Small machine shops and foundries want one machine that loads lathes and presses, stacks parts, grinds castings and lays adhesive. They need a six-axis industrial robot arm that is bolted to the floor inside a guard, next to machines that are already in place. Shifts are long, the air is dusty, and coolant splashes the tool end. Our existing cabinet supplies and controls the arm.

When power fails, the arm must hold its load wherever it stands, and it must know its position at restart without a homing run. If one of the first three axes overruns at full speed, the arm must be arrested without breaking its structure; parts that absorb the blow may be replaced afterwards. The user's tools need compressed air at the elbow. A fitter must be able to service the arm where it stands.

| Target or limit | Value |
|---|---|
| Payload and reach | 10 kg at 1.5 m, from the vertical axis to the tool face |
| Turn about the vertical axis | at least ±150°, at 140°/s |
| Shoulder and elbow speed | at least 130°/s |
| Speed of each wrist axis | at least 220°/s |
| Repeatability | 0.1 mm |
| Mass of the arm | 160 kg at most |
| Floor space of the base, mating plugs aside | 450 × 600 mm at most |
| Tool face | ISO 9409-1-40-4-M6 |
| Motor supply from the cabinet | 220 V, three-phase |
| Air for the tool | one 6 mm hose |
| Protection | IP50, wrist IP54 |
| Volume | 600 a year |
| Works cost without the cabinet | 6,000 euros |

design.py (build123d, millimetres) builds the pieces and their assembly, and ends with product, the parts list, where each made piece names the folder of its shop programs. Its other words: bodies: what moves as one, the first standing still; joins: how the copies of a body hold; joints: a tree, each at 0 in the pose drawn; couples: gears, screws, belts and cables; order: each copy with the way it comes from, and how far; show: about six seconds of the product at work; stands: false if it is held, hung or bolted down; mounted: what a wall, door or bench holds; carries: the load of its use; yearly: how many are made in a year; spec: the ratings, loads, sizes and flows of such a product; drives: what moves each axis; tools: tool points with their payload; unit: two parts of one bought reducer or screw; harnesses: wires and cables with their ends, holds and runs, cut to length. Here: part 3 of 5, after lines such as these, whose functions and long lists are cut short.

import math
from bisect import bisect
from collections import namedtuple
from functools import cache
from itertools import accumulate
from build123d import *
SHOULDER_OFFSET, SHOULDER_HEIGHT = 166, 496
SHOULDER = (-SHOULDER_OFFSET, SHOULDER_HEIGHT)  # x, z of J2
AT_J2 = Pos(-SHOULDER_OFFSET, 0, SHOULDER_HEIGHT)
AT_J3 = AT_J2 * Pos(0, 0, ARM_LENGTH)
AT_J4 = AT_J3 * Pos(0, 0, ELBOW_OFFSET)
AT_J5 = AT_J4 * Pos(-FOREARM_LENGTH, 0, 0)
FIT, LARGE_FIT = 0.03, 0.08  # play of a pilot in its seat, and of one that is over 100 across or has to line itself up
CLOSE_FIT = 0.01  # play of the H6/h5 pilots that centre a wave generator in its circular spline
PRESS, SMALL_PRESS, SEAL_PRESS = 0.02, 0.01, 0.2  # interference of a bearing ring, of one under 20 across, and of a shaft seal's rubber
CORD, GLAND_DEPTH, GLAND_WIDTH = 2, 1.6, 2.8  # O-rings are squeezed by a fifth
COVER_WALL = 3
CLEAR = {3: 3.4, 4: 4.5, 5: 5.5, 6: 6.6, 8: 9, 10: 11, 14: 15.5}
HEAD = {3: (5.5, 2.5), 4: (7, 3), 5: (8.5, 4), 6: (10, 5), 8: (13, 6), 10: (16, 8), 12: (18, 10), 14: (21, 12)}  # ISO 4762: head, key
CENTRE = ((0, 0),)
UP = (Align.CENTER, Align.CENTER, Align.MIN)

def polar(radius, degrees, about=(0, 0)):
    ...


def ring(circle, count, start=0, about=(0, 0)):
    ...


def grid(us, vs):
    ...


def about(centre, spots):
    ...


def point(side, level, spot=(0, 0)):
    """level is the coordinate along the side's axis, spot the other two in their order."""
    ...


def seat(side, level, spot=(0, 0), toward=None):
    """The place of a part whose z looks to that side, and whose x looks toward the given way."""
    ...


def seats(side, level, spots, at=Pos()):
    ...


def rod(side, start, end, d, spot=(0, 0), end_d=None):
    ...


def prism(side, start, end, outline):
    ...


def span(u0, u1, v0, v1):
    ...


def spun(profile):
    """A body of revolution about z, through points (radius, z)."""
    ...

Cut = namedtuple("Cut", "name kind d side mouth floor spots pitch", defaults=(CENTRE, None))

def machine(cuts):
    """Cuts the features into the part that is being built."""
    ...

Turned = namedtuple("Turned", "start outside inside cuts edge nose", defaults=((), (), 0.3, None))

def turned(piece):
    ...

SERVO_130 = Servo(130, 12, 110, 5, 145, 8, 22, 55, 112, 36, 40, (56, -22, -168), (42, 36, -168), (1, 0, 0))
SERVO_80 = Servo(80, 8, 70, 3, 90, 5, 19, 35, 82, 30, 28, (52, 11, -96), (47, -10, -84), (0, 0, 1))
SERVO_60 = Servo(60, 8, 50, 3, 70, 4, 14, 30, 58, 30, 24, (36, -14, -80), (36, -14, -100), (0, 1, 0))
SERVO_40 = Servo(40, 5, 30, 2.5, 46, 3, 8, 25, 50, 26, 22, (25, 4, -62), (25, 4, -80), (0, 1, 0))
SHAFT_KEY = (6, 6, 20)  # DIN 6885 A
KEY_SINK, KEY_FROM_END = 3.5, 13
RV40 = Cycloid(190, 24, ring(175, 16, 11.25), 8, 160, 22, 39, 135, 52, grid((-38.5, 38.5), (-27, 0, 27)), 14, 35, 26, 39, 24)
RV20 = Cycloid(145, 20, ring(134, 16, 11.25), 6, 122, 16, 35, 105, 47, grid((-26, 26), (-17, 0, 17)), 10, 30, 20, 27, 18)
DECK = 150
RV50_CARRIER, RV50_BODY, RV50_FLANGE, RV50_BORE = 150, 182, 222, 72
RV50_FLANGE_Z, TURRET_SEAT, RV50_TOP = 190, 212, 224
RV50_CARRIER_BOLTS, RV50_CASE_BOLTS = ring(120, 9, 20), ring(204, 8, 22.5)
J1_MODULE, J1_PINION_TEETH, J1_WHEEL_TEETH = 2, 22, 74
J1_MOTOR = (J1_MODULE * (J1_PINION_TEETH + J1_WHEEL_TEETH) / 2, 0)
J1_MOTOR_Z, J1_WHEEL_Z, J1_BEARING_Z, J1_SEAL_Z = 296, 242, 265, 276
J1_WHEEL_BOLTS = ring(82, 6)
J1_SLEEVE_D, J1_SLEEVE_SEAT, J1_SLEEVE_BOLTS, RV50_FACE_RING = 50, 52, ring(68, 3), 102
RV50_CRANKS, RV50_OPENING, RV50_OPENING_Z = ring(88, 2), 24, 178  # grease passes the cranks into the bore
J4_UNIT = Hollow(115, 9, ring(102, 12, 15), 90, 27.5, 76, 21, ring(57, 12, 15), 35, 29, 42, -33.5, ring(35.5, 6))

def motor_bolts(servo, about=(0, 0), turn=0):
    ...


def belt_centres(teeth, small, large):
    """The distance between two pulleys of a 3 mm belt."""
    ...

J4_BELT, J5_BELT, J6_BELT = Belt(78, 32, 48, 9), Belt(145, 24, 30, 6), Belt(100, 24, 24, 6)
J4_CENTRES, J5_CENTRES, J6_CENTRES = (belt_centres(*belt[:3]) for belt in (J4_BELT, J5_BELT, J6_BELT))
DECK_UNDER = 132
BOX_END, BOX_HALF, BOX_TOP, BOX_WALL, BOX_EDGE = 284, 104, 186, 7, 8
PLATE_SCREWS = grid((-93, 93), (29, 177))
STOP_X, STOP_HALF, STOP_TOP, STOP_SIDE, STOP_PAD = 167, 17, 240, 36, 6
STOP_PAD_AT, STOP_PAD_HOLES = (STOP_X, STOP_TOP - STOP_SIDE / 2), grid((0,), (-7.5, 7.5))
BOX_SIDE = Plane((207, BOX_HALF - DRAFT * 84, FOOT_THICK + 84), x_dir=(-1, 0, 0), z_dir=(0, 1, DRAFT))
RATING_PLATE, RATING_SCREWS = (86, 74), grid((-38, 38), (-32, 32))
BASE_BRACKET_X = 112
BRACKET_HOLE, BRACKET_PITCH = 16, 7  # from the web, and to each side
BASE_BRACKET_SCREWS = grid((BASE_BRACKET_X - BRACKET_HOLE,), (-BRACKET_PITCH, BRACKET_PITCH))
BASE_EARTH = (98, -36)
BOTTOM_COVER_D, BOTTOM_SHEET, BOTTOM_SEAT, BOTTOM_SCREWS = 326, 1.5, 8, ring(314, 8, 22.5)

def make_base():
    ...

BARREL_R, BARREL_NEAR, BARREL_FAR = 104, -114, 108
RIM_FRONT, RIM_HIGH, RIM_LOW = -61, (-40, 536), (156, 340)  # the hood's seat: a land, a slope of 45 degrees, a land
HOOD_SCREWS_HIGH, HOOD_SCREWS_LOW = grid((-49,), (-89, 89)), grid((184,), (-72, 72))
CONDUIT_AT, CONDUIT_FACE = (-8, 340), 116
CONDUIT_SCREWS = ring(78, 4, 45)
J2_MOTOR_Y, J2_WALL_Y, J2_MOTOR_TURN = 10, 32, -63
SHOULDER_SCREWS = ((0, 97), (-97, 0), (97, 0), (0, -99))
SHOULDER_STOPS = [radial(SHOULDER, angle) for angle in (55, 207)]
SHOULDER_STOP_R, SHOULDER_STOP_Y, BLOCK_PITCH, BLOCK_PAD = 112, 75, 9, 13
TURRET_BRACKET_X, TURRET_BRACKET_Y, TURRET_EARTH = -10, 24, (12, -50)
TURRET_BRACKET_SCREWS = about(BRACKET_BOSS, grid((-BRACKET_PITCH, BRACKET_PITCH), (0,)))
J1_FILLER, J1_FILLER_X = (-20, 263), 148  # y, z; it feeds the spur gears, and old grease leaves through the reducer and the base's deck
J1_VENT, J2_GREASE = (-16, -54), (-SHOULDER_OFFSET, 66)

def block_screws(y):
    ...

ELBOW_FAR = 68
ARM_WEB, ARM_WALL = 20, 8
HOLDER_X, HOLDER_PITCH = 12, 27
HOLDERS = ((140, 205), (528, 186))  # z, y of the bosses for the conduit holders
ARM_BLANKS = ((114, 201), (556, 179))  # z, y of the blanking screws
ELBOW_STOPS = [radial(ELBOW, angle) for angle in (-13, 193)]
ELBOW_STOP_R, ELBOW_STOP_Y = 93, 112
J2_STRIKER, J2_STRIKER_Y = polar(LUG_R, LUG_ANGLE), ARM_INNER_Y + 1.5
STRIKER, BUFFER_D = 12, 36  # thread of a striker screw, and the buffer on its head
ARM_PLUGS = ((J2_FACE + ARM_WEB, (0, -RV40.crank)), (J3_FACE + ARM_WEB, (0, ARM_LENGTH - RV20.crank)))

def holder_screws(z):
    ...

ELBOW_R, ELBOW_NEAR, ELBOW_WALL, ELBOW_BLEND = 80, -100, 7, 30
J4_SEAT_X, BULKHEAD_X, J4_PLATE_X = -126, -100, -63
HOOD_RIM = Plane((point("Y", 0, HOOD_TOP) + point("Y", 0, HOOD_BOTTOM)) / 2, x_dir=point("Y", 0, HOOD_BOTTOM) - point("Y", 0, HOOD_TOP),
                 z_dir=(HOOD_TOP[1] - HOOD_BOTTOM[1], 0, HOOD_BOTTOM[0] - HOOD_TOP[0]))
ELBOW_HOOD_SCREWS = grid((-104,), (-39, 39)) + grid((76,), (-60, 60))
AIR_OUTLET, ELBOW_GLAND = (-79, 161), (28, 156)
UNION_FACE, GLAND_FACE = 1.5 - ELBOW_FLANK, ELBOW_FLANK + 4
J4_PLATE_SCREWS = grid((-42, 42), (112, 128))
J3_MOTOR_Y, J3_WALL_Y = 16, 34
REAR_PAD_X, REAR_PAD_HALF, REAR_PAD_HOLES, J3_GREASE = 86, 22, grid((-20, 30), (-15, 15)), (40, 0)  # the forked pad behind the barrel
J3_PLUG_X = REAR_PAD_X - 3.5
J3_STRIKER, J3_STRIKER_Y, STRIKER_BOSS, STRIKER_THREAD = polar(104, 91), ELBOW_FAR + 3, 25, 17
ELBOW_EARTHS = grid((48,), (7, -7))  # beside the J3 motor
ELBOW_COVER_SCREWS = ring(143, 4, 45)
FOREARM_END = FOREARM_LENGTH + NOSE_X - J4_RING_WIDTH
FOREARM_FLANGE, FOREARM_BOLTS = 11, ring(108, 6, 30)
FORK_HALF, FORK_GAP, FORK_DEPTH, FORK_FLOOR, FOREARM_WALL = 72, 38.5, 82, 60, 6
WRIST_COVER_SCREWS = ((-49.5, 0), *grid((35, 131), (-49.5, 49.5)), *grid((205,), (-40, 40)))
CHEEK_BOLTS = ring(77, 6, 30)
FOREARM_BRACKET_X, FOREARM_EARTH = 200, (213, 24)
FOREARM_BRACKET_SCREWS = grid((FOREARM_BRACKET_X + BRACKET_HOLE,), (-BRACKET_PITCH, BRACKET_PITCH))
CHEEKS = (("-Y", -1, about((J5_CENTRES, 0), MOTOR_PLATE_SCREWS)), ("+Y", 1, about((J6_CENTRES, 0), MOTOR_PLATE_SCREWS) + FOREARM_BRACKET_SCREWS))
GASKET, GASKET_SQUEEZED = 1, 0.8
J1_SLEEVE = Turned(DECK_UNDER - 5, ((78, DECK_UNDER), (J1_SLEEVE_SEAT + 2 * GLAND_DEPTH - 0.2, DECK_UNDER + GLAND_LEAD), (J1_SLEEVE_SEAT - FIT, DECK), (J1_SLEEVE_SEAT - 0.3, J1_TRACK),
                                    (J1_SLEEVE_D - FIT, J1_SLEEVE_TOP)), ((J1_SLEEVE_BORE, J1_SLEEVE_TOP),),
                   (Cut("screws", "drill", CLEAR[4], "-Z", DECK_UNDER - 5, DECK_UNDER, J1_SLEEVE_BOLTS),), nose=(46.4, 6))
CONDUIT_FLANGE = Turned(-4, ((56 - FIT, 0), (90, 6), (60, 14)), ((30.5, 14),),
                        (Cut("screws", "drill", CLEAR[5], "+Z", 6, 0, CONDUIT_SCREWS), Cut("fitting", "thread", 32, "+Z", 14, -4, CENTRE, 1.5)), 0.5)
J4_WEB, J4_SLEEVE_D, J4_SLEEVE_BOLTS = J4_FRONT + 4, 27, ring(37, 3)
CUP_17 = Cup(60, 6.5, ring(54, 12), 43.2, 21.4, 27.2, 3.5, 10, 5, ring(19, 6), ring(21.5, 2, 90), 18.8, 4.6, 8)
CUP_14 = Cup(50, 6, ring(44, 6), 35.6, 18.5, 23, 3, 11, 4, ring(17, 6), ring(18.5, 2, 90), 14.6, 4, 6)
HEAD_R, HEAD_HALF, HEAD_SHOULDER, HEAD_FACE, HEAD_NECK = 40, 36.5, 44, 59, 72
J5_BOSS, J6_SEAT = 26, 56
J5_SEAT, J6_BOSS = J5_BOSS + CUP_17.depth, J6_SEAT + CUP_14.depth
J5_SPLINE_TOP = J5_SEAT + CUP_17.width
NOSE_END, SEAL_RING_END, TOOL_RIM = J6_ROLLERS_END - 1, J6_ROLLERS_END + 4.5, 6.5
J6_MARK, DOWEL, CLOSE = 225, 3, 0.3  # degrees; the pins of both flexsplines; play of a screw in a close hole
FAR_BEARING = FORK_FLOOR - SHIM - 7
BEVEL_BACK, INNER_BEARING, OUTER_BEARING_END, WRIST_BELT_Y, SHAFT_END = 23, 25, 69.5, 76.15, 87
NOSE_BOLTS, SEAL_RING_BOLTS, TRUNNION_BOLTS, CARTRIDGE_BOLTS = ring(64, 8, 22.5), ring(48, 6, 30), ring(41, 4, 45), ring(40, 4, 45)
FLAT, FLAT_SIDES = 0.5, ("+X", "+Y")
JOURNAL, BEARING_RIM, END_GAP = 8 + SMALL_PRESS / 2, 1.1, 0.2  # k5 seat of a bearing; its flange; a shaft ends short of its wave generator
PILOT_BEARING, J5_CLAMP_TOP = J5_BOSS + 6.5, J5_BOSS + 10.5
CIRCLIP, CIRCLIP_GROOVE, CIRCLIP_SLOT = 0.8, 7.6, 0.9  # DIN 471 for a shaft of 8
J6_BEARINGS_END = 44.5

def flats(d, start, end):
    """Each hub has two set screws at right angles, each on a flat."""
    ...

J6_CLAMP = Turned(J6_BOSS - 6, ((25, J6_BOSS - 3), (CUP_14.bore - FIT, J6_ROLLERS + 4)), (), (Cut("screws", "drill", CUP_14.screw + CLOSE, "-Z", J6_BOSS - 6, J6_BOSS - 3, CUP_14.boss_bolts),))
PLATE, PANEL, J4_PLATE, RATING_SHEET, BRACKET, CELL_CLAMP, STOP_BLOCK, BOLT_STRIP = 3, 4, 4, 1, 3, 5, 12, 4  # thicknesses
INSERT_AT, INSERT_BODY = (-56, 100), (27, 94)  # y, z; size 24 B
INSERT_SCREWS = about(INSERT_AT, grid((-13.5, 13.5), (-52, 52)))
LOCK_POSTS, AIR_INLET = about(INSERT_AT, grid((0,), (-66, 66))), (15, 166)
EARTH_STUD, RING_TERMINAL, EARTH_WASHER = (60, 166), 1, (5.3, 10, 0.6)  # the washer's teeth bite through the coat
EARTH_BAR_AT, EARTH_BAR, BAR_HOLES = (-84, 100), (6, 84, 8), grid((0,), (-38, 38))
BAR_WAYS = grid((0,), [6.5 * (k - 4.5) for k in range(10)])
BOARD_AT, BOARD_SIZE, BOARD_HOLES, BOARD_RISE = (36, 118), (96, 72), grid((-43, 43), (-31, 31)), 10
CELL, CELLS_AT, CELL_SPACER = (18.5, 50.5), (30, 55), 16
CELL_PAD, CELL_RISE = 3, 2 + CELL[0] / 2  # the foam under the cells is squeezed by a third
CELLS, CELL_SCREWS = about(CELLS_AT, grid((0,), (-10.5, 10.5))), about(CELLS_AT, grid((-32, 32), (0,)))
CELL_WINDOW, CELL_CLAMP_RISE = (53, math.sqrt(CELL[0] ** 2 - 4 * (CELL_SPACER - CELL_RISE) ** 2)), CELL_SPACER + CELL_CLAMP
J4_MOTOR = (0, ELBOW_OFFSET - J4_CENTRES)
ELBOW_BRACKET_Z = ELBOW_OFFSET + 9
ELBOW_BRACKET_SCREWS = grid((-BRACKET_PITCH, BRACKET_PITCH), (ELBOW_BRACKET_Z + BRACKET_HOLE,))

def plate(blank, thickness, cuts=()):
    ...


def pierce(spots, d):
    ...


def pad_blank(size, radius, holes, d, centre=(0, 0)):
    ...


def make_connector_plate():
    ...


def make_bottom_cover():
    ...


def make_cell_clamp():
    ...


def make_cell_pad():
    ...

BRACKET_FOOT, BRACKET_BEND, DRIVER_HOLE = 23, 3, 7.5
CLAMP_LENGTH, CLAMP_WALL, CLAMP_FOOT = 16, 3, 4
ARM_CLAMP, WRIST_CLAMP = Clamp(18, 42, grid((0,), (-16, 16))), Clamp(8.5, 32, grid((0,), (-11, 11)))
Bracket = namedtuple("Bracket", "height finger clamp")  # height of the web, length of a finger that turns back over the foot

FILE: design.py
BASE_BRACKET, TURRET_BRACKET = Bracket(76, 42, ARM_CLAMP), Bracket(196, 0, ARM_CLAMP)
ELBOW_BRACKET, FOREARM_BRACKET = Bracket(132, 0, WRIST_CLAMP), Bracket(56, 70, WRIST_CLAMP)


def clamp_seat(size):
    """The cables run along its x, from the bracket's last bend toward its tip."""
    if size.finger:
        return Plane((size.finger - CLAMP_LENGTH / 2, 0, size.height), x_dir=(1, 0, 0), z_dir=(0, 0, 1))
    return Plane((0, 0, size.height - CLAMP_LENGTH / 2), x_dir=(0, 0, 1), z_dir=(-1, 0, 0))


def bracket_cuts(size):
    return (Cut("clamp screws", "thread", 3, clamp_seat(size), 0, -BRACKET, size.clamp.screws),)


def bracket(size):
    t, (height, finger, clamp) = BRACKET, size
    top = ((t, height - t), (finger, height - t), (finger, height)) if finger else ((t, height),)
    with BuildPart() as part:
        with BuildSketch(Plane.XZ) as side:
            Polygon((0, 0), (BRACKET_FOOT, 0), (BRACKET_FOOT, t), (t, t), *top, (0, height), align=None)
            for x in (0, t):
                fillet([v for v in side.vertices() if abs(v.X - x) < 0.01 and (finger or v.Y < height / 2)], BRACKET_BEND + t - x)
        extrude(amount=clamp.width / 2, both=True)
        for y in (-BRACKET_PITCH, BRACKET_PITCH):
            add(rod("Z", 0, t, CLEAR[4], (BRACKET_HOLE, y)), mode=Mode.SUBTRACT)
            if finger:  # the driver passes through it
                add(rod("Z", height - t, height, DRIVER_HOLE, (BRACKET_HOLE, y)), mode=Mode.SUBTRACT)
        machine(bracket_cuts(size))
    return part.part


def make_base_bracket():
    return bracket(BASE_BRACKET)


def make_turret_bracket():
    return bracket(TURRET_BRACKET)


def make_elbow_bracket():
    return bracket(ELBOW_BRACKET)


def make_tie_bracket():
    return bracket(FOREARM_BRACKET)


def make_encoder_board():
    """Shares the 5 V among the six encoders and backs them up from two cells."""
    return plate(pad_blank(BOARD_SIZE, 2, BOARD_HOLES, 3.2), 1.6)


# ================================================================ bought: servo motors
SOCKETS = {"M23 6": (23, 23), "M17 6": (17, 17), "Micro-Fit 2x3": (10.3, 7.3), "DF11 2x4": (10.4, 5.4)}
ROUND_PLUGS = {130: "M23 6", 80: "M17 6"}  # by frame: 28 and 14 A a pin, with a leading earth pin


def plugs(servo):
    """That of the motor with its brake, and that of the encoder."""
    return (ROUND_PLUGS.get(servo.frame, "Micro-Fit 2x3"), servo.power), ("DF11 2x4", servo.signal)


def servo_length(servo):
    return servo.stator + servo.brake + servo.encoder


@cache
def make_servo_housing(servo):
    half, brake_end = servo.frame / 2, servo.stator + servo.brake
    corner = servo.circle - HEAD[servo.screw][0] - 2
    with BuildPart() as housing:
        with BuildSketch():
            Rectangle(servo.frame, servo.frame)
            Circle(servo.circle / 2 + servo.screw + 0.5, mode=Mode.INTERSECT)
        extrude(amount=-servo.flange)
        with BuildSketch():
            Rectangle(servo.frame, servo.frame)
            Rectangle(corner, corner, rotation=45, mode=Mode.INTERSECT)
        extrude(amount=-brake_end)
        add(rod("Z", -brake_end, -servo_length(servo), 0.75 * servo.frame))
        Cylinder((servo.pilot - (LARGE_FIT if servo.pilot > 100 else FIT)) / 2, servo.pilot_height, align=UP)
        chamfer(housing.edges().group_by(Axis.Z)[0] + housing.edges().group_by(Axis.Z)[-1], 0.6)
        add([rod("Z", 0, -servo.flange, CLEAR[servo.screw], spot) for spot in motor_bolts(servo)], mode=Mode.SUBTRACT)
        for plug, mouth in plugs(servo):
            face, (wide, high) = Plane(mouth, x_dir=socket_row(servo), z_dir=servo.out), SOCKETS[plug]
            outline = span(-wide / 2 - 1.3, wide / 2 + 1.3, -high / 2 - 2.8, high / 2 + 2.8)
            add(prism(face, 0, -14, outline))
            with Locations((-9, 0, 0), (-18, 0, 0)):  # the socket's pedestal
                add(prism(face, 0, -6, outline))
            add(rod(face, 0, -4, wide) if plug in ROUND_PLUGS.values() else prism(face, 0, -6, span(-wide / 2, wide / 2, -high / 2, high / 2)), mode=Mode.SUBTRACT)
        add([rod("Z", -servo.flange, 4 - servo.stator, 1.7 * half), rod("Z", -servo.stator - 2, 3 - brake_end, 1.6 * half),
             rod("Z", -brake_end - 2, 2 - servo_length(servo), 1.2 * half)], mode=Mode.SUBTRACT)
        add(rod("Z", servo.pilot_height, -brake_end - 3, servo.shaft + 4.1), mode=Mode.SUBTRACT)
    return housing.part


def socket_row(servo):
    return (0, 0, 1) if servo.out[1] else (0, 1, 0)


@cache
def make_servo_stator(servo):
    return turned(Turned(4 - servo.stator, ((0.85 * servo.frame, -servo.flange),), ((0.5 * servo.frame + 1, -servo.flange),)))


@cache
def make_servo_brake(servo):
    return turned(Turned(3 - servo.stator - servo.brake, ((0.8 * servo.frame, -servo.stator - 2),), ((servo.shaft + 5, -servo.stator - 2),)))


@cache
def make_servo_encoder(servo):
    top = -servo.stator - servo.brake - 2
    return turned(Turned(2 - servo_length(servo), ((0.6 * servo.frame, top),), ((0, top - 10), (7, top))))


@cache
def make_servo_rotor(servo):
    """Large shafts have a key and a tapped end, small ones two flats."""
    journal, tail = servo.shaft + 4, -servo.stator - servo.brake
    with BuildPart() as rotor:
        add(turned(Turned(tail - 10, ((6, tail), (journal, 8 - servo.stator), (0.5 * servo.frame, -servo.flange - 0.2), (journal, servo.pilot_height + 1), (servo.shaft, servo.reach)),
                          (), rotor_cuts(servo))))
        if servo.frame > 60:
            add(key_place(servo) * make_shaft_key(), mode=Mode.SUBTRACT)
    return rotor.part


def rotor_cuts(servo):
    return (Cut("end", "tap", 8 if servo.frame > 80 else 6, "+Z", servo.reach, servo.reach - 19),) if servo.frame > 60 else flats(servo.shaft, 5, servo.reach + 1)


def key_place(servo):
    return seat("+X", servo.shaft / 2 - KEY_SINK, (0, servo.reach - KEY_FROM_END), (0, 0, 1))


@cache
def make_shaft_key():
    with BuildPart() as key:
        with BuildSketch():
            SlotOverall(SHAFT_KEY[2], SHAFT_KEY[0])
        extrude(amount=SHAFT_KEY[1])
    return key.part


# ================================================================ bought: reducers
def o_ring_groove(d, z):
    return spun(span(d / 2 - GLAND_DEPTH, d / 2 + 1, z - GLAND_WIDTH / 2, z + GLAND_WIDTH / 2))


def make_cycloid_case(unit):
    with BuildPart() as case:
        add(turned(Turned(-unit.below, ((unit.spigot - LARGE_FIT, 0), (unit.flange, unit.thick), (unit.spigot, unit.above)), ((unit.output + 8.1, 8 - unit.below), (unit.output + 0.05, unit.above)),
                          (Cut("bolts", "drill", CLEAR[unit.screw], "+Z", unit.thick, 0, unit.bolts),), 0.6)))
        add(o_ring_groove(unit.spigot, -6), mode=Mode.SUBTRACT)
    return case.part


def carrier_cuts(unit):
    return (Cut("arm bolts", "tap", unit.arm_screw, "+Z", unit.face, unit.face - 24, unit.rows),)


def make_cycloid_carrier(unit):
    with BuildPart() as carrier:
        add(turned(Turned(1 - unit.below, ((unit.output + 8, 7.9 - unit.below), (unit.output - LARGE_FIT, unit.face)), ((unit.sleeve + 2, 10), (unit.stem + 1, unit.face)), carrier_cuts(unit), 0.6)))
        add(o_ring_groove(unit.output, unit.face - 4.5), mode=Mode.SUBTRACT)
        with Locations((0, -unit.crank), (0, unit.crank)):
            Hole(unit.opening / 2)
    return carrier.part


def make_cycloid_input(unit, servo, length):
    """The input gear's shaft, in the motor's frame."""
    with BuildPart() as shaft:
        add(turned(Turned(servo.pilot_height + 2, ((unit.sleeve, servo.reach + 8), (unit.stem, length)),
                          ((servo.shaft, servo.reach), (CLEAR[rotor_cuts(servo)[0].d], servo.reach + 8), (unit.stem * 0.6, length)), edge=0.6)))
        add(prism("Z", 0, servo.reach - 1, span(0, servo.shaft / 2 + 2.8, -SHAFT_KEY[0] / 2, SHAFT_KEY[0] / 2)), mode=Mode.SUBTRACT)
    return shaft.part


J1_CARRIER = Turned(DECK, ((RV50_CARRIER - LARGE_FIT, RV50_TOP - 8), (RV50_CARRIER + 8, RV50_TOP)), ((RV50_BORE, RV50_TOP),), (Cut("bolts", "tap", 10, "-Z", DECK, DECK + 20, RV50_CARRIER_BOLTS),), 0.6)

J1_INPUT = Turned(200, ((RV50_BORE - 0.1, RV50_TOP + 0.2), (96, J1_WHEEL_Z), (65 - FIT, J1_BEARING_Z), (60 + PRESS, J1_BEARING_Z + 10)), ((53, J1_BEARING_Z + 10),),
                  (Cut("bolts", "tap", 5, "+Z", J1_WHEEL_Z, J1_WHEEL_Z - 13, J1_WHEEL_BOLTS),), 0.5)


def make_j1_reducer_case():
    with BuildPart() as case:
        add(turned(Turned(DECK + 8, ((RV50_BODY, RV50_FLANGE_Z), (RV50_FLANGE, TURRET_SEAT), (RV50_BODY - LARGE_FIT, RV50_TOP)), ((RV50_CARRIER + 0.05, RV50_TOP - 8.1), (RV50_CARRIER + 8.1, RV50_TOP)),
                          (Cut("bolts", "drill", CLEAR[10], "-Z", RV50_FLANGE_Z, TURRET_SEAT, RV50_CASE_BOLTS),), 0.6)))
        add(o_ring_groove(RV50_BODY, TURRET_SEAT + 6), mode=Mode.SUBTRACT)
    return case.part


def make_j1_reducer_carrier():
    middle = (RV50_FACE_RING + CORD) / 2
    with BuildPart() as carrier:
        add(turned(J1_CARRIER))
        add(spun(span(middle - GLAND_WIDTH / 2, middle + GLAND_WIDTH / 2, DECK, DECK + GLAND_DEPTH)), mode=Mode.SUBTRACT)
        add([rod("Z", RV50_OPENING_Z, RV50_TOP, RV50_OPENING, spot) for spot in RV50_CRANKS], mode=Mode.SUBTRACT)
    return carrier.part


def make_j1_reducer_input():
    return turned(J1_INPUT)


J4_UNIT_OUTPUT = Turned(2.3, ((J4_UNIT.output - FIT, J4_UNIT.face),), ((J4_UNIT.shaft + 0.9, J4_UNIT.face),), (Cut("bolts", "tap", 4, "+Z", J4_UNIT.face, J4_UNIT.face - 11, J4_UNIT.output_bolts),), 0.5)
J4_UNIT_INPUT = Turned(J4_UNIT.hub_end, ((J4_UNIT.hub - FIT, -J4_UNIT.depth - 0.4), (J4_UNIT.shaft, J4_UNIT.face - 1)), ((J4_UNIT.bore, J4_UNIT.face - 1),),
                       (Cut("bolts", "thread", 3, "-Z", J4_UNIT.hub_end, -J4_UNIT.depth - 0.4, J4_UNIT.input_bolts),))


def make_j4_reducer_housing():
    unit = J4_UNIT
    return turned(Turned(-unit.depth, ((unit.body - FIT, 0), (unit.flange, unit.thick), (unit.body, unit.face - 3)), ((unit.shaft + 0.1, 2), (unit.output + 0.1, unit.face - 3)),
                         (Cut("bolts", "drill", CLEAR[4], "+Z", unit.thick, 0, unit.bolts),), 0.5))


def make_j4_reducer_output():
    return turned(J4_UNIT_OUTPUT)


def make_j4_reducer_input():
    return turned(J4_UNIT_INPUT)


def make_circular_spline(cup):
    return turned(Turned(0, ((cup.outer - CLOSE_FIT, cup.width),), ((cup.pitch + 0.1, cup.width),), (Cut("bolts", "drill", 3.5, "+Z", cup.width, 0, cup.bolts),), 0.4))


def make_flexspline(cup):
    r, low, boss_r = cup.pitch / 2 - 0.15, -cup.depth, cup.boss / 2
    with BuildPart() as spline:
        add(spun([(cup.bore / 2, low), (boss_r, low), (boss_r, low + 1), (r - 2, low + 1), (r, low + 3), (r, cup.width), (r - 0.6, cup.width), (r - 0.6, low + 3.2),
                  (r - 2.2, low + 1.6), (boss_r, low + 1.6), (boss_r, low + cup.boss_thick), (cup.bore / 2, low + cup.boss_thick)]))
        machine([Cut("bolts", "drill", CLEAR[cup.screw], "-Z", low, low + cup.boss_thick, cup.boss_bolts), Cut("dowels", "ream", DOWEL, "-Z", low, low + cup.boss_thick, cup.dowels)])
    return spline.part


def set_screw_thread(d, hub, bore, z):
    return tuple(Cut("set screw", "thread", d, side, hub / 2, bore / 2 - 1, ((0, z),)) for side in FLAT_SIDES)


def wave_generator(cup):
    top = cup.width + cup.hub_height
    return Turned(0, ((cup.pitch - 1.7, cup.width - 0.3), (cup.hub, top)), ((cup.shaft, top),), set_screw_thread(3, cup.hub, cup.shaft, cup.width + cup.hub_height / 2))


def make_wave_generator(cup):
    return turned(wave_generator(cup))


# ================================================================ bought: belts, pulleys and mitre gears
PULLEY_HUB, PULLEY_RIM, PULLEY_PLAY, J4_PULLEY_HUB = 6.2, 1, 1.3, 3
J4_BELT_X = J4_SEAT_X - J4_UNIT.hub_end + J4_PULLEY_HUB + PULLEY_RIM + (J4_BELT.width + PULLEY_PLAY) / 2
BEVEL_MODULE, BEVEL_TEETH, BEVEL_SCREW_Z = 1.25, 20, 19


def pitch_radius(teeth):
    return 3 * teeth / (2 * math.pi)


def pulley_half(width):
    return (width + PULLEY_PLAY) / 2 + PULLEY_RIM


def pulley_thread(width, bore):
    return set_screw_thread(3, bore + 10, bore, pulley_half(width) + PULLEY_HUB / 2)


def toothed_rim(teeth, width):
    """An HTD 3M rim between two flanges, about the belt's middle plane."""
    outer, half = pitch_radius(teeth) - 0.38, pulley_half(width)
    with BuildPart() as rim:
        with BuildSketch():
            Circle(outer)
            with PolarLocations(outer - 0.22, teeth):
                Circle(1.08, mode=Mode.SUBTRACT)
        extrude(amount=half - PULLEY_RIM, both=True)
        add([rod("Z", way * half, way * (half - PULLEY_RIM), 2 * outer + 4) for way in (-1, 1)])
    return rim.part


@cache
def make_pulley(teeth, width, bore):
    with BuildPart() as pulley:
        add(toothed_rim(teeth, width))
        add(rod("Z", pulley_half(width), pulley_half(width) + PULLEY_HUB, bore + 10))
        Hole(bore / 2)
        machine(pulley_thread(width, bore))
    return pulley.part


def make_j4_hollow_pulley():
    half = pulley_half(J4_BELT.width)
    with BuildPart() as pulley:
        add(toothed_rim(J4_BELT.driven, J4_BELT.width))
        add(rod("Z", half, half + J4_PULLEY_HUB + 3, J4_UNIT.hub + 6))
        add(rod("Z", half + J4_PULLEY_HUB, half + J4_PULLEY_HUB + 3, J4_UNIT.hub), mode=Mode.SUBTRACT)
        Hole(J4_UNIT.bore / 2)
        with Locations(*J4_UNIT.input_bolts):
            Hole(CLEAR[3] / 2)
    return pulley.part


def make_belt(belt):
    """The driven pulley turns about the origin, the motor's lies along +x."""
    big, small, centres = pitch_radius(belt.driven), pitch_radius(belt.driver), belt_centres(*belt[:3])
    leave = math.acos((big - small) / centres)
    wrap, run = big * (math.pi - leave), centres * math.sin(leave)

    def spot(s, out):
        s = (s + 1.5 * belt.teeth) % (3 * belt.teeth) - 1.5 * belt.teeth
        way, s = math.copysign(1, s), abs(s)
        if s < wrap:
            x, y = polar(big + out, 180 - math.degrees(s / big))
        elif s < wrap + run:
            x, y = polar(s - wrap, math.degrees(leave) - 90, polar(big + out, math.degrees(leave)))
        else:
            x, y = polar(small + out, math.degrees(leave - (s - wrap - run) / small), (centres, 0))
        return x, way * y

    with BuildPart() as part:
        with BuildSketch():
            with BuildLine():
                ThreePointArc(*(spot(s, 0.8) for s in (-wrap, 0, wrap)))
                ThreePointArc(*(spot(s, 0.8) for s in (wrap + run, 1.5 * belt.teeth, -wrap - run)))
                for way in (-1, 1):
                    Line(spot(way * wrap, 0.8), spot(way * (wrap + run), 0.8))
            make_face()
            Polygon(*(spot(-3 * k - u, out) for k in range(belt.teeth) for u, out in ((-1, -0.37), (-0.45, -1.5), (0.45, -1.5), (1, -0.37))), align=None, mode=Mode.SUBTRACT)
        extrude(amount=belt.width / 2, both=True)
    return part.part


BEVEL_THREAD = set_screw_thread(3, 20, 8, BEVEL_SCREW_Z)


@cache
def make_mitre_gear():
    """The cones' apex is the origin."""
    m, lean = BEVEL_MODULE, math.sqrt(0.5)
    pitch = m * BEVEL_TEETH / 2
    heel = lambda rise: (pitch + rise * lean, pitch - rise * lean)
    flank = ((-1.5 * m, 0.92 * m), (-0.55 * m, 0.86 * m), (0, 0.73 * m), (0.5 * m, 0.54 * m), (m, 0.29 * m))  # height over the pitch cone, half thickness
    outline = [Vector(heel(rise)[0], way * half, heel(rise)[1]) for way in (1, -1) for rise, half in flank[::way]]
    tooth = Solid.make_loft([Wire.make_polygon([p * size for p in outline]) for size in (1, 0.68)], True)
    (r, z), (back_r, back_z) = heel(-1.25 * m), heel(-2.8 * m)
    with BuildPart() as gear:
        add(spun([(4, 0.67 * z), (0.67 * r, 0.67 * z), (1.01 * r, 1.01 * z), (10, back_z + 0.3), (10, BEVEL_BACK), (4, BEVEL_BACK)]).rotate(Axis.Z, 180 / BEVEL_TEETH))
        with PolarLocations(0, BEVEL_TEETH):
            add(tooth)
        machine(BEVEL_THREAD)
    return gear.part


# ================================================================ bought: bearings, seals, fittings and screws
BEARING_684, BEARING_688, BEARING_698, BEARING_6810, BEARING_6812 = (4, 9, 4), (8, 16, 5), (8, 19, 6), (50, 65, 7), (60, 78, 10)
CONDUIT_D, HOLDER_R, HOLDER_RISE, FITTING_LENGTH, UNION_REAR = 28.6, 19, 22, 32, 18
GRIP_BORE, GRIP_END = 14, 2  # the fitting's rubber insert closes on the bundle itself
CROSSED_ROLLER_BEARING_D = 25  # bore
CROSSED_ROLLER_BEARING_OD = 41  # outer diameter
CROSSED_ROLLER_BEARING_B = 8  # width
CROSSED_ROLLER_BEARING_PITCH = 32.7  # rollers' circle
CROSSED_ROLLER_BEARING_ROLLER = 3.0  # roller diameter, about
CROSSED_ROLLER_BEARING_SEAM = 41  # diameter at which the split shows


def make_crossed_roller_bearing_outer_ring():
    p, h, c = CROSSED_ROLLER_BEARING_PITCH / 2, CROSSED_ROLLER_BEARING_ROLLER * 0.707, CROSSED_ROLLER_BEARING_B / 2
    with BuildPart() as ring:
        with BuildSketch(Plane.XZ):
            with BuildLine():  # the V is the rollers' track
                Polyline((p + 0.25, 0), (CROSSED_ROLLER_BEARING_OD / 2, 0), (CROSSED_ROLLER_BEARING_OD / 2, CROSSED_ROLLER_BEARING_B), (p + 0.25, CROSSED_ROLLER_BEARING_B), (p + 0.25, c + h), (p + 0.25 + h, c), (p + 0.25, c - h), close=True)
            make_face()
        revolve(axis=Axis.Z)
        chamfer(ring.edges().filter_by(GeomType.CIRCLE).group_by(SortBy.RADIUS)[-1], CROSSED_ROLLER_BEARING_B * 0.05)
        with BuildSketch(Plane.XZ):
            with Locations((CROSSED_ROLLER_BEARING_SEAM / 2, c)):
                Rectangle(0.8, CROSSED_ROLLER_BEARING_B * 0.04)
        revolve(axis=Axis.Z, mode=Mode.SUBTRACT)
    return ring.part


def make_crossed_roller_bearing_inner_ring():
    p, h, c = CROSSED_ROLLER_BEARING_PITCH / 2, CROSSED_ROLLER_BEARING_ROLLER * 0.707, CROSSED_ROLLER_BEARING_B / 2
    with BuildPart() as ring:
        with BuildSketch(Plane.XZ):
            with BuildLine():
                Polyline((CROSSED_ROLLER_BEARING_D / 2, 0), (p - 0.25, 0), (p - 0.25, c - h), (p, c - h), (p + h, c), (p, c + h), (p - 0.25, c + h), (p - 0.25, CROSSED_ROLLER_BEARING_B), (CROSSED_ROLLER_BEARING_D / 2, CROSSED_ROLLER_BEARING_B), close=True)
            make_face()
        revolve(axis=Axis.Z)
        chamfer(ring.edges().filter_by(GeomType.CIRCLE).group_by(SortBy.RADIUS)[0], CROSSED_ROLLER_BEARING_B * 0.05)
        with BuildSketch(Plane.XZ):
            with Locations((CROSSED_ROLLER_BEARING_SEAM / 2, c)):
                Rectangle(0.8, CROSSED_ROLLER_BEARING_B * 0.04)
        revolve(axis=Axis.Z, mode=Mode.SUBTRACT)
    return ring.part


@cache
def make_inner_ring(size):
    bore, outer, width = size
    return turned(Turned(0, ((bore + 0.32 * (outer - bore), width),), ((bore, width),), edge=0.2))


@cache
def make_outer_ring(size):
    bore, outer, width = size
    return turned(Turned(0, ((outer, width),), ((bore + 0.32 * (outer - bore) + 0.1, width),)))


@cache
def make_flanged_ring(size):
    """An outer ring with its flange on z = 0."""
    bore, outer, width = size
    return turned(Turned(0, ((outer + 2, BEARING_RIM), (outer, width)), ((bore + 0.32 * (outer - bore) + 0.1, width),), edge=0.1))


def make_shaft_seal(shaft, outer, width):
    """The air side lies on z = 0."""
    r, h = shaft / 2, (outer + SEAL_PRESS - shaft) / 2
    section = ((0.93, 0), (1, 0.1), (1, 0.9), (0.93, 1), (0.72, 1), (0.72, 0.28), (0.3, 0.28), (0.3, 0.95), (0.2, 0.95), (0, 0.72), (0.18, 0.28), (0.2, 0))
    with BuildPart() as seal:
        add(spun([(r + a * h, b * width) for a, b in section]))
    return seal.part


O_RINGS = {"J1 sleeve": J1_SLEEVE_SEAT, "J1 carrier": RV50_FACE_RING, "J1 motor": SERVO_130.pilot,  # inside diameters
           **{name: d - 2 * GLAND_DEPTH for name, d in (("J1 case", RV50_BODY), ("J2 case", RV40.spigot), ("J2 output", RV40.output), ("J3 case", RV20.spigot), ("J3 output", RV20.output))}}


def make_o_ring(name):
    with BuildPart() as o_ring:
        Torus((O_RINGS[name] + CORD) / 2, CORD / 2)
    return o_ring.part


@cache
def make_spacer(bore, outer, length):
    return turned(Turned(0, ((outer, length),), ((bore, length),), edge=0.1))


def socket(z, key, depth):
    add(prism("Z", z, z - depth, ring(key / math.cos(math.pi / 6), 6)), mode=Mode.SUBTRACT)


@cache
def make_screw(standard, d, length):
    head, key = HEAD[d]
    tip = [(0, -length), (0.38 * d, -length), (d / 2, 0.12 * d - length)]
    top = {"ISO4762": [(d / 2, 0), (head / 2, 0), (head / 2, 0.9 * d), (0.45 * head, d), (0, d)],
           "ISO7380": [(d / 2, 0), (0.95 * d, 0), (0.95 * d, 0.08 * d), (0.75 * d, 0.35 * d), (0.42 * d, 0.55 * d), (0, 0.55 * d)],
           "ISO10642": [(d / 2, -0.5 * d), (d, 0), (0, 0)], "ISO4026": [(d / 2, 0), (0, 0)]}[standard]
    with BuildPart() as screw:
        add(spun(tip + top))
        socket(top[-1][1], key if standard == "ISO4762" else d / 2, 0.5 * d)
    return screw.part


@cache
def make_screw_plug():
    """DIN 908 M10 x 1."""
    with BuildPart() as plug:
        add(turned(Turned(-8, ((10, 0), (14, 3)))))
        socket(3, 5, 5)
    return plug.part


def make_drain_plug():
    """DIN 906 M10 x 1."""
    with BuildPart() as plug:
        add(turned(Turned(-8, ((10, 0),))))
        socket(0, 5, 4)
    return plug.part


def make_circlip():
    inner, back, lug, wide, gap, hole = CIRCLIP_GROOVE / 2, 1.5, 3.2, 2.4, 1.8, 1.2
    lugs = (-(gap + wide) / 2, (gap + wide) / 2)
    with BuildPart() as circlip:
        with BuildSketch():
            with Locations((0, 0.2 * back)):
                Circle(inner + 0.8 * back)
            with Locations(*grid(lugs, (0,))):
                Rectangle(wide, inner + lug, align=(Align.CENTER, Align.MAX))
            Circle(inner + lug, mode=Mode.INTERSECT)
            Circle(inner, mode=Mode.SUBTRACT)
            Rectangle(gap, inner + 2 * lug, align=(Align.CENTER, Align.MAX), mode=Mode.SUBTRACT)
            pierce(grid(lugs, (-inner - lug / 2,)), hole)
        extrude(amount=CIRCLIP)
    return circlip.part


@cache
def make_standoff(d, length, stud):
    with BuildPart() as standoff:
        with BuildSketch():
            RegularPolygon(HEAD[d][0] / 2, 6, major_radius=False)
        extrude(amount=length)
        add(rod("Z", 0, -stud, d))
        add(rod("Z", length, length - 7, d), mode=Mode.SUBTRACT)
    return standoff.part


@cache
def make_air_union():
    """Push-in ends for 6 mm hose, with an M12 x 1 thread between them."""
    with BuildPart() as union:
        add(turned(Turned(-UNION_REAR, ((10, 2 - UNION_REAR), (12, 3), (10, 12), (12, 19)), ((6, -6), (4, 5), (6, 19)))))
        with BuildSketch():
            RegularPolygon(7, 6, major_radius=False)
            Circle(5, mode=Mode.SUBTRACT)
        extrude(amount=3)
    return union.part


def make_air_outlet():
    """Like the union, with a round head that lies nearly flush."""
    return turned(Turned(-UNION_REAR, ((10, 2 - UNION_REAR), (12, 0), (16, 3)), ((6, -8), (4, -7), (6, 3))))


@cache
def make_dowel(d, length):
    return turned(Turned(0, ((d + SMALL_PRESS, length),)))


@cache
def make_diamond_pin(d, length, shank):
    """A flexspline is centred by its pilot. The heads of its two pins slide in, bear along x, the way of the torque, and are relieved along y, so that their pitch may stray."""
    with BuildPart() as pin:
        add(make_dowel(d, length))
        with BuildSketch(mode=Mode.PRIVATE) as head:
            Circle((d - FIT) / 2)
            Polygon((0.8 * d, 0), (0, 0.4 * d), (-0.8 * d, 0), (0, -0.4 * d), align=None, mode=Mode.INTERSECT)
        with BuildSketch(Plane.XY.offset(shank)):
            Circle(d)
            add(head.sketch, mode=Mode.SUBTRACT)
        extrude(amount=length - shank, mode=Mode.SUBTRACT)
    return pin.part


def make_earth_stud():
    """Self-clinching: its head lies flush, and can't be undone from outside."""
    return turned(Turned(0, ((5, 16),)))


def make_earth_nut():
    with BuildPart() as nut:
        with BuildSketch():
            RegularPolygon(4, 6, major_radius=False)
        extrude(amount=4.7)
        Cylinder(3.75, 6.2, align=UP)
        Hole(2.5)
    return nut.part


@cache
def make_conduit_fitting():
    with BuildPart() as fitting:
        add(turned(Turned(-9, ((32, 0), (38, FITTING_LENGTH),), ((GRIP_BORE, GRIP_END), (24, 12), (CONDUIT_D, FITTING_LENGTH)), edge=1)))
        for z, height in ((0, 7), (13, 13)):
            with BuildSketch(Plane.XY.offset(z)):
                RegularPolygon(20.5, 6, major_radius=False)
                Circle(16, mode=Mode.SUBTRACT)
            extrude(amount=height)
    return fitting.part


@cache
def make_conduit_holder():
    """The conduit runs along y."""
    with BuildPart() as holder:
        extrude(pad_blank((2 * HOLDER_PITCH + 16, 20), 4, grid((-HOLDER_PITCH, HOLDER_PITCH), (0,)), CLEAR[6]), amount=6)
        with BuildSketch(Plane.XZ):
            Polygon(*span(-HOLDER_R, HOLDER_R, 0, HOLDER_RISE), align=None)
            with Locations((0, HOLDER_RISE)):
                Circle(HOLDER_R)
                Circle(CONDUIT_D / 2, mode=Mode.SUBTRACT)
        extrude(amount=9, both=True)
    return holder.part


@cache
def make_cable_clamp(clamp):
    """Its hinged lid latches shut over the cables, which run along x; both mouths are flared."""
    r = clamp.bore / 2 + CLAMP_WALL
    with BuildPart() as part:
        extrude(pad_blank((CLAMP_LENGTH, clamp.width), 3, clamp.screws, CLEAR[3]), amount=CLAMP_FOOT)
        with BuildSketch(Plane.YZ):
            Polygon(*span(-r, r, 0, r), align=None)
            with Locations((0, r)):
                Circle(r)
        extrude(amount=CLAMP_LENGTH / 2, both=True)
        add(rod("X", -CLAMP_LENGTH, CLAMP_LENGTH, clamp.bore, (0, r)), mode=Mode.SUBTRACT)
        fillet(part.edges(Select.LAST).filter_by(GeomType.CIRCLE), 2)
    return part.part


def make_earth_bar():
    """Each way takes one wire from above, and has a clamping screw in the side."""
    wide, _, high = EARTH_BAR
    with BuildPart() as bar:
        Box(*EARTH_BAR, align=UP)
        add([rod("X", wide / 2, wide / 2 + 3, 5, (y, high / 2)) for _, y in BAR_WAYS])
        add([rod("Z", 1, high, 4, spot) for spot in BAR_WAYS] + [rod("Z", 0, high, CLEAR[3], spot) for spot in BAR_HOLES], mode=Mode.SUBTRACT)
    return bar.part


# The six modules of the insert, from below: 3 x 40 A for J1, the same for J2, 6 x 16 A for J3 and J4, 12 x 10 A for J5 and J6, the same for the brakes, 17 x 10 A for signals
INSERT_REAR, INSERT_FRONT, MODULE_PITCH, FRAME_EARTH, EARTH_LUG = 20, 12, 14.6, 45.5, 6
HEAVY, MEDIUM, LIGHT, FINE = (6, grid((-8, 0, 8), (0,))), (4, grid((-7, 0, 7), (-3.5, 3.5))), (2.4, grid((-9, -3, 3, 9), (-4.4, 0, 4.4))), (2.4, grid(range(-10, 11, 4), (-4.4, 0, 4.4))[:17])
MODULES = [(well, about((0, MODULE_PITCH * (k - 2.5)), pins)) for k, (well, pins) in enumerate((HEAVY, HEAVY, MEDIUM, LIGHT, LIGHT, FINE))]


def make_multipole_insert():
    """Each crimp pin is sunk in a well of its own; x runs across. At each end the frame has an earth blade that makes first and breaks last, with its terminal behind."""
    with BuildPart() as insert:
        extrude(pad_blank((34, 111), 2, grid((-13.5, 13.5), (-52, 52)), CLEAR[3]), amount=3)
        with BuildSketch(Plane.XY.offset(-INSERT_REAR)):
            RectangleRounded(*INSERT_BODY, 2)
        extrude(amount=INSERT_REAR)
        with BuildSketch():
            RectangleRounded(32, 96, 2)
        extrude(amount=INSERT_FRONT)
        add([prism("Z", -INSERT_REAR - EARTH_LUG, INSERT_FRONT + 2, span(-4, 4, y - 1.5, y + 1.5)) for y in (-FRAME_EARTH, FRAME_EARTH)])
        add([rod("Z", INSERT_FRONT, INSERT_FRONT - 6, well, pin) for well, pins in MODULES for pin in pins], mode=Mode.SUBTRACT)
    return insert.part


@cache
def make_cell():
    return turned(Turned(-CELL[1] / 2, ((CELL[0], CELL[1] / 2),), edge=1))


# ================================================================ where the pieces sit
FORWARD = (-1, 0, 0)
PLATE_AT = seat("+X", BOX_END)
BOARD_PLACE = seat("-X", BOX_END - BOARD_RISE, BOARD_AT, (0, -1, 0))
M1 = seat("-Z", J1_MOTOR_Z, J1_MOTOR, FORWARD)
M1_SHAFT = M1 * Rot(0, 0, 180 / J1_PINION_TEETH)
M2 = seat("+Y", J2_MOTOR_Y, SHOULDER, point("Y", 0, polar(1, J2_MOTOR_TURN)))
M3 = AT_J3 * seat("+Y", J3_MOTOR_Y, toward=(0, 0, 1))
M4 = AT_J3 * seat("-X", J4_PLATE_X + J4_PLATE, J4_MOTOR, (0, 0, 1))
M5 = AT_J5 * seat("-Y", -FORK_FLOOR, (J5_CENTRES, 0), (0, 0, -1))
M6 = AT_J5 * seat("+Y", FORK_FLOOR, (J6_CENTRES, 0), (0, 0, 1))
M4_SHAFT, M5_SHAFT = M4 * Rot(0, 0, 180 / J4_BELT.driver), M5 * Rot(0, 0, 180 / J5_BELT.driver)
FLIP = Rot(180, 0, 0)
HUB_FIRST = FLIP * Rot(0, 0, -90)  # turned over, with both set screws on their flats
M4_PULLEY = M4_SHAFT * Pos(0, 0, J4_PLATE_X + J4_PLATE - J4_BELT_X) * HUB_FIRST
M5_PULLEY, M6_PULLEY = (shaft * Pos(0, 0, WRIST_BELT_Y - FORK_FLOOR) * HUB_FIRST for shaft in (M5_SHAFT, M6))
R2, R3, R4 = AT_J2 * seat("+Y", BARREL_FAR), AT_J3 * seat("+Y", ELBOW_FAR), AT_J4 * seat("-X", J4_SEAT_X)
R4_SHAFT = AT_J4 * seat("-X", J4_SEAT_X, toward=(0, 0, -1))
R4_PULLEY = R4_SHAFT * Pos(0, 0, J4_SEAT_X - J4_BELT_X)
ALONG_J4 = AT_J4 * seat("-X", 0)
NEAR, FAR = (AT_J5 * seat(side, 0, toward=FORWARD) for side in ("-Y", "+Y"))  # out along J5 to each cheek
AHEAD = AT_J5 * seat("-X", 0)  # out along J6
AHEAD_SHAFT = AHEAD * Rot(0, 0, 180 / BEVEL_TEETH)
R5, R6, R6_SHAFT = NEAR * Pos(0, 0, J5_SEAT), AHEAD * Pos(0, 0, J6_SEAT) * FLIP, AHEAD_SHAFT * Pos(0, 0, J6_SEAT) * HUB_FIRST
R5_PULLEY, R6_PULLEY = (cheek * Pos(0, 0, WRIST_BELT_Y) for cheek in (NEAR, FAR))
COVER_PLACES = [AT_J5 * seat(side, way * FORK_HALF) for side, way, _ in CHEEKS]
CONDUIT_PLACE = seat("+Y", CONDUIT_FACE, CONDUIT_AT)
FITTINGS = [CONDUIT_PLACE * Pos(0, 0, CONDUIT_FLANGE.outside[-1][1]), AT_J3 * seat("+Y", GLAND_FACE, ELBOW_GLAND)]
HOLDER_PLACES = [AT_J2 * seat("+Y", y, (HOLDER_X, z)) for z, y in HOLDERS]  # the conduit runs up the far side of the arm
BLOCK_PLACES = ([seat(side, SHOULDER_STOP_R, (SHOULDER_STOP_Y, 0)) for side in SHOULDER_STOPS]
                + [AT_J2 * seat(side, ELBOW_STOP_R, (ELBOW_STOP_Y, 0), (0, -1, 0)) for side in ELBOW_STOPS])
BLOCK_WASHER, SHAFT_WASHER = (8.4, 16, 1.6), (3.2, 12, 1)
J1_MOTOR_WASHER = (8.4, 14, 1.6)
STOP_PLACES = [seat(side, way * STOP_HALF, STOP_PAD_AT) for side, way in (("-Y", -1), ("+Y", 1))]
PLUG_PLACES = [seat("+X", J1_FILLER_X, J1_FILLER), seat("+Z", J1_MOTOR_Z, J1_VENT), seat("+Z", SHOULDER_HEIGHT + BARREL_R - 2, J2_GREASE),
               *(AT_J2 * seat("+Y", y, spot) for y, spot in ARM_PLUGS), AT_J3 * seat("+X", J3_PLUG_X, J3_GREASE)]
STRIKER_PLACES = [AT_J2 * seat("-Y", J2_STRIKER_Y, J2_STRIKER), AT_J3 * seat("+Y", J3_STRIKER_Y, J3_STRIKER)]
EARTH_PLACES = [PLATE_AT * seat("-Z", 0, EARTH_STUD), seat("-Z", DECK_UNDER, BASE_EARTH), seat("+Z", J1_MOTOR_Z, TURRET_EARTH),
                *seats("-Y", J3_MOTOR_Y, ELBOW_EARTHS, AT_J3), AT_J5 * seat("+Y", FORK_FLOOR, FOREARM_EARTH)]
EARTH_BAR_PLACE = seat("-X", BOX_END, EARTH_BAR_AT, (0, -1, 0))
EARTH_STACK = Pos(0, 0, EARTH_WASHER[2] + RING_TERMINAL)
UNION_PLACES = [PLATE_AT * Pos(*AIR_INLET, PANEL), AT_J3 * seat("-Y", UNION_FACE, AIR_OUTLET)]
CELL_PLACES = [seat("+Y", y, (BOX_END - CELL_RISE, z)) for y, z in CELLS]
INSERT_PLACE = PLATE_AT * Pos(*INSERT_AT, PANEL)
BASE_BRACKET_AT = seat("-Z", DECK_UNDER, (BASE_BRACKET_X, 0), FORWARD)
TURRET_BRACKET_AT = seat("+Z", J1_MOTOR_Z, (TURRET_BRACKET_X, TURRET_BRACKET_Y), (0, 1, 0))
ELBOW_BRACKET_AT = AT_J3 * seat("+X", J4_PLATE_X + J4_PLATE, (0, ELBOW_BRACKET_Z), (0, 0, 1))
FOREARM_BRACKET_AT = AT_J5 * seat("-Y", FORK_FLOOR + BRACKET, (FOREARM_BRACKET_X, 0))
CLAMP_PLACES = [place * clamp_seat(size).location for place, size in
                ((BASE_BRACKET_AT, BASE_BRACKET), (TURRET_BRACKET_AT, TURRET_BRACKET), (ELBOW_BRACKET_AT, ELBOW_BRACKET), (FOREARM_BRACKET_AT, FOREARM_BRACKET))]
BEARINGS_688 = [NEAR * seat("-Z", OUTER_BEARING_END), NEAR * seat("+Z", OUTER_BEARING_END - 10), FAR * seat("-Z", OUTER_BEARING_END),
                AHEAD * seat("-Z", J6_BEARINGS_END), AHEAD * seat("+Z", INNER_BEARING)]  # flanges outward: they hold each shaft both ways
BEARINGS_6810 = [NEAR * Pos(0, 0, HEAD_HALF - 7), FAR * Pos(0, 0, FAR_BEARING)]
SPACERS = [NEAR * Pos(0, 0, OUTER_BEARING_END), FAR * Pos(0, 0, OUTER_BEARING_END), FAR * Pos(0, 0, BEVEL_BACK), AHEAD * Pos(0, 0, BEVEL_BACK)]


def on(places, level, spots, side="+Z"):
    return [screw for place in (places if isinstance(places, list) else [places]) for screw in seats(side, level, spots, place)]


def strip_places(place, unit):
    return [place * seat("+Z", unit.face + ARM_WEB, (x, 0), (0, 1, 0)) for x, z in unit.rows if z == 0]


HUBS = ((M4_PULLEY, 14, pulley_thread(9, 14)), *((place, 8, pulley_thread(6, 8)) for place in (M5_PULLEY, M6_PULLEY, R5_PULLEY, R6_PULLEY)),  # place, shaft, threads of the set screws
        (R5, 8, wave_generator(CUP_17).cuts), (R6_SHAFT, 6, wave_generator(CUP_14).cuts), (FAR, 8, BEVEL_THREAD), (AHEAD_SHAFT, 8, BEVEL_THREAD))


# Screws go in with medium thread locker, those through plastics with a nylon patch; the reducers' output faces and the wrist's spigots get liquid sealant.
CAP, BUTTON, SUNK, GRUB = "ISO4762", "ISO7380", "ISO10642", "ISO4026"
SCREWS = {  # standard, thread, length, places
    "J1 carrier bolt": (CAP, 10, 35, seats("-Z", DECK_UNDER, RV50_CARRIER_BOLTS)),
    "J1 sleeve screw": (CAP, 4, 12, seats("-Z", J1_SLEEVE.start, J1_SLEEVE_BOLTS)),
    "Base bracket screw": (CAP, 4, 10, seats("-Z", DECK_UNDER - BRACKET, BASE_BRACKET_SCREWS)),
    "Bottom cover screw": (BUTTON, 4, 8, seats("-Z", BOTTOM_SEAT - BOTTOM_SHEET, BOTTOM_SCREWS)),
    "Stop screw": (BUTTON, 6, 16, on(STOP_PLACES, STOP_PAD, STOP_PAD_HOLES)),
    "Rating plate screw": (BUTTON, 3, 6, seats(BOX_SIDE, RATING_SHEET, RATING_SCREWS)),
    "Connector plate screw": (CAP, 5, 12, on(PLATE_AT, PANEL, PLATE_SCREWS)),

    "Insert screw": (CAP, 3, 6, on(PLATE_AT, PANEL + 3, INSERT_SCREWS)),
    "Earth screw": (CAP, 5, 10, [place * EARTH_STACK for place in EARTH_PLACES[1:]]),
    "Earth bar screw": (CAP, 3, 12, on(EARTH_BAR_PLACE, EARTH_BAR[2], BAR_HOLES)),
    "Cable clamp screw": (CAP, 3, 8, on(CLAMP_PLACES[:2], CLAMP_FOOT, ARM_CLAMP.screws) + on(CLAMP_PLACES[2:], CLAMP_FOOT, WRIST_CLAMP.screws)),
    "Board screw": (CAP, 3, 6, on(BOARD_PLACE, 1.6, BOARD_HOLES)),
    "Cell clamp screw": (CAP, 4, 25, on(PLATE_AT, -CELL_CLAMP_RISE, CELL_SCREWS, "-Z")),
    "J1 case bolt": (CAP, 10, 40, seats("-Z", RV50_FLANGE_Z, RV50_CASE_BOLTS)),
    "Centre gear screw": (CAP, 5, 25, seats("+Z", J1_WHEEL_Z + 14, J1_WHEEL_BOLTS)),
    "J1 motor screw": (CAP, 8, 25, on(M1, -SERVO_130.flange - J1_MOTOR_WASHER[2], motor_bolts(SERVO_130), "-Z")),
    "J1 shaft screw": (CAP, 8, 20, on(M1, SERVO_130.reach + 4, CENTRE)),
    "Turret bracket screw": (CAP, 4, 10, seats("+Z", J1_MOTOR_Z + BRACKET, TURRET_BRACKET_SCREWS)),
    "Turret hood screw": (CAP, 5, 12, seats("+Z", RIM_HIGH[1] + COVER_WALL, HOOD_SCREWS_HIGH) + seats("+Z", RIM_LOW[1] + COVER_WALL, HOOD_SCREWS_LOW)),
    "Shoulder cover screw": (CAP, 5, 12, seats("-Y", BARREL_NEAR - COVER_WALL, SHOULDER_SCREWS, AT_J2)),
    "Conduit flange screw": (CAP, 5, 16, on(CONDUIT_PLACE, 6, CONDUIT_SCREWS)),
    "Stop block screw": (CAP, 8, 25, on(BLOCK_PLACES, STOP_BLOCK + BLOCK_WASHER[2], block_screws(0))),
    "Striker screw": (CAP, STRIKER, 20, STRIKER_PLACES),
    "J2 motor screw": (CAP, 8, 25, on(M2, -SERVO_130.flange, motor_bolts(SERVO_130), "-Z")),
    "J2 shaft screw": (CAP, 8, 25, on(M2, SERVO_130.reach + 8, CENTRE)),
    "J2 case bolt": (CAP, 8, 40, on(R2, RV40.thick, RV40.bolts)),
    "J2 output bolt": (CAP, 14, 45, on(R2, RV40.face + ARM_WEB + BOLT_STRIP, RV40.rows)),
    "J3 output bolt": (CAP, 10, 40, on(R3, RV20.face + ARM_WEB + BOLT_STRIP, RV20.rows)),
    "Holder screw": (CAP, 6, 16, on(HOLDER_PLACES, 6, grid((-HOLDER_PITCH, HOLDER_PITCH), (0,)))),
    "Blanking screw": (BUTTON, 5, 8, [screw for z, y in ARM_BLANKS for screw in seats("+Y", y, holder_screws(z), AT_J2)]),
    "J3 case bolt": (CAP, 6, 30, on(R3, RV20.thick, RV20.bolts)),
    "J3 motor screw": (CAP, 5, 16, on(M3, -SERVO_80.flange, motor_bolts(SERVO_80), "-Z")),
    "J3 shaft screw": (CAP, 6, 20, on(M3, SERVO_80.reach + 8, CENTRE)),
    "Elbow cover screw": (CAP, 4, 12, seats("-Y", ELBOW_NEAR - COVER_WALL, ELBOW_COVER_SCREWS, AT_J3)),
    "Elbow hood screw": (CAP, 4, 10, seats(HOOD_RIM, COVER_WALL, ELBOW_HOOD_SCREWS, AT_J3)),
    "J4 reducer screw": (CAP, 4, 20, on(R4, J4_UNIT.thick, J4_UNIT.bolts)),
    "J4 pulley screw": (CAP, 3, 20, on(R4_PULLEY, -pulley_half(J4_BELT.width), J4_UNIT.input_bolts, "-Z")),
    "J4 motor screw": (CAP, 4, 12, on(M4, -SERVO_60.flange, motor_bolts(SERVO_60), "-Z")),
    "J4 plate screw": (CAP, 5, 12, seats("+X", J4_PLATE_X + J4_PLATE, J4_PLATE_SCREWS, AT_J3)),
    "Elbow bracket screw": (CAP, 4, 8, seats("+X", J4_PLATE_X + J4_PLATE + BRACKET, ELBOW_BRACKET_SCREWS, AT_J3)),
    "J4 output screw": (CAP, 4, 16, on(ALONG_J4, J4_WEB, J4_UNIT.output_bolts)),
    "J4 sleeve screw": (CAP, 3, 10, on(ALONG_J4, J4_WEB + 4, J4_SLEEVE_BOLTS)),
    "Forearm bolt": (CAP, 5, 20, seats("-X", FOREARM_END - FOREARM_FLANGE, FOREARM_BOLTS, AT_J5)),
    "Forearm bracket screw": (CAP, 4, 10, seats("+Y", FORK_FLOOR + BRACKET, FOREARM_BRACKET_SCREWS, AT_J5)),
    "Wrist motor screw": (CAP, 3, 8, on([M5, M6], -SERVO_40.flange, motor_bolts(SERVO_40), "-Z")),
    "Wrist plate screw": (CAP, 4, 10, [screw for side, way, spots in CHEEKS for screw in seats(side, way * (FORK_FLOOR + PLATE), spots[:4], AT_J5)]),
    "Wrist cover screw": (CAP, 4, 12, on(COVER_PLACES, GASKET_SQUEEZED + COVER_WALL, WRIST_COVER_SCREWS)),
    "J5 housing screw": (CAP, 4, 12, on(NEAR, FORK_FLOOR + 5, CHEEK_BOLTS)),
    "Retainer screw": (CAP, 4, 10, on(FAR, FORK_FLOOR + PLATE, CHEEK_BOLTS)),
    "J5 spline screw": (CAP, 3, 16, on(NEAR, J5_SPLINE_TOP + 4.5, CUP_17.bolts)),
    "J5 output screw": (CAP, CUP_17.screw, 20, on(NEAR, J5_CLAMP_TOP, CUP_17.boss_bolts)),
    "Trunnion screw": (CAP, 4, 30, on(FAR, FORK_FLOOR, TRUNNION_BOLTS)),
    "Cartridge screw": (CAP, 3, 10, on(AHEAD, 42, CARTRIDGE_BOLTS)),
    "Nose screw": (CAP, 3, 12, on(AHEAD, HEAD_FACE + 6, NOSE_BOLTS)),
    "J6 spline screw": (CAP, 3, 12, on(R6, CUP_14.width, CUP_14.bolts)),
    "Seal ring screw": (SUNK, 3, 12, on(AHEAD, SEAL_RING_END, SEAL_RING_BOLTS)),
    "J6 output screw": (CAP, CUP_14.screw, 16, on(AHEAD, J6_CLAMP.start, CUP_14.boss_bolts, "-Z")),
    "Shaft end screw": (CAP, 3, 6, on(R6_SHAFT, -SHAFT_WASHER[2], CENTRE, "-Z")),
    "Set screw": (GRUB, 3, 5, [place * seat(cut.side, shaft / 2 - FLAT + 5, cut.spots[0]) for place, shaft, cuts in HUBS for cut in cuts]),
}


def at_each(places, piece):
    return [place * piece for place in places]


def screws(name):
    return at_each(SCREWS[name][3], make_screw(*SCREWS[name][:3]))


if __name__ == "__main__":
    assembly = Compound(children=[
        Pos() * make_base(),  # Base-1
        seat("-Z", BOTTOM_SEAT) * make_bottom_cover(),  # Bottom cover-1
        PLATE_AT * make_connector_plate(),  # Connector plate-1
        INSERT_PLACE * make_multipole_insert(),  # Multipole insert-1
        *at_each(on(PLATE_AT, PANEL, LOCK_POSTS), make_standoff(4, 20, 6)),  # Locking post
        EARTH_PLACES[0] * Pos(0, 0, -PANEL) * make_earth_stud(),  # Earth stud-1
        *at_each(EARTH_PLACES, make_spacer(*EARTH_WASHER)),  # Earth washer
        EARTH_PLACES[0] * EARTH_STACK * make_earth_nut(),  # Earth nut-1
        EARTH_BAR_PLACE * make_earth_bar(),  # Earth bar-1
        UNION_PLACES[0] * make_air_union(),  # Air union-1
        UNION_PLACES[1] * make_air_outlet(),  # Air outlet-1
        *at_each(on(BOARD_PLACE, -BOARD_RISE, BOARD_HOLES), make_standoff(3, BOARD_RISE, 3)),  # Board standoff
        BOARD_PLACE * make_encoder_board(),  # Encoder board-1
        PLATE_AT * seat("-Z", 0, CELLS_AT) * make_cell_pad(),  # Cell pad-1
        *at_each(CELL_PLACES, make_cell()),  # Backup cell
        PLATE_AT * Pos(0, 0, -CELL_CLAMP_RISE) * make_cell_clamp(),  # Cell clamp-1
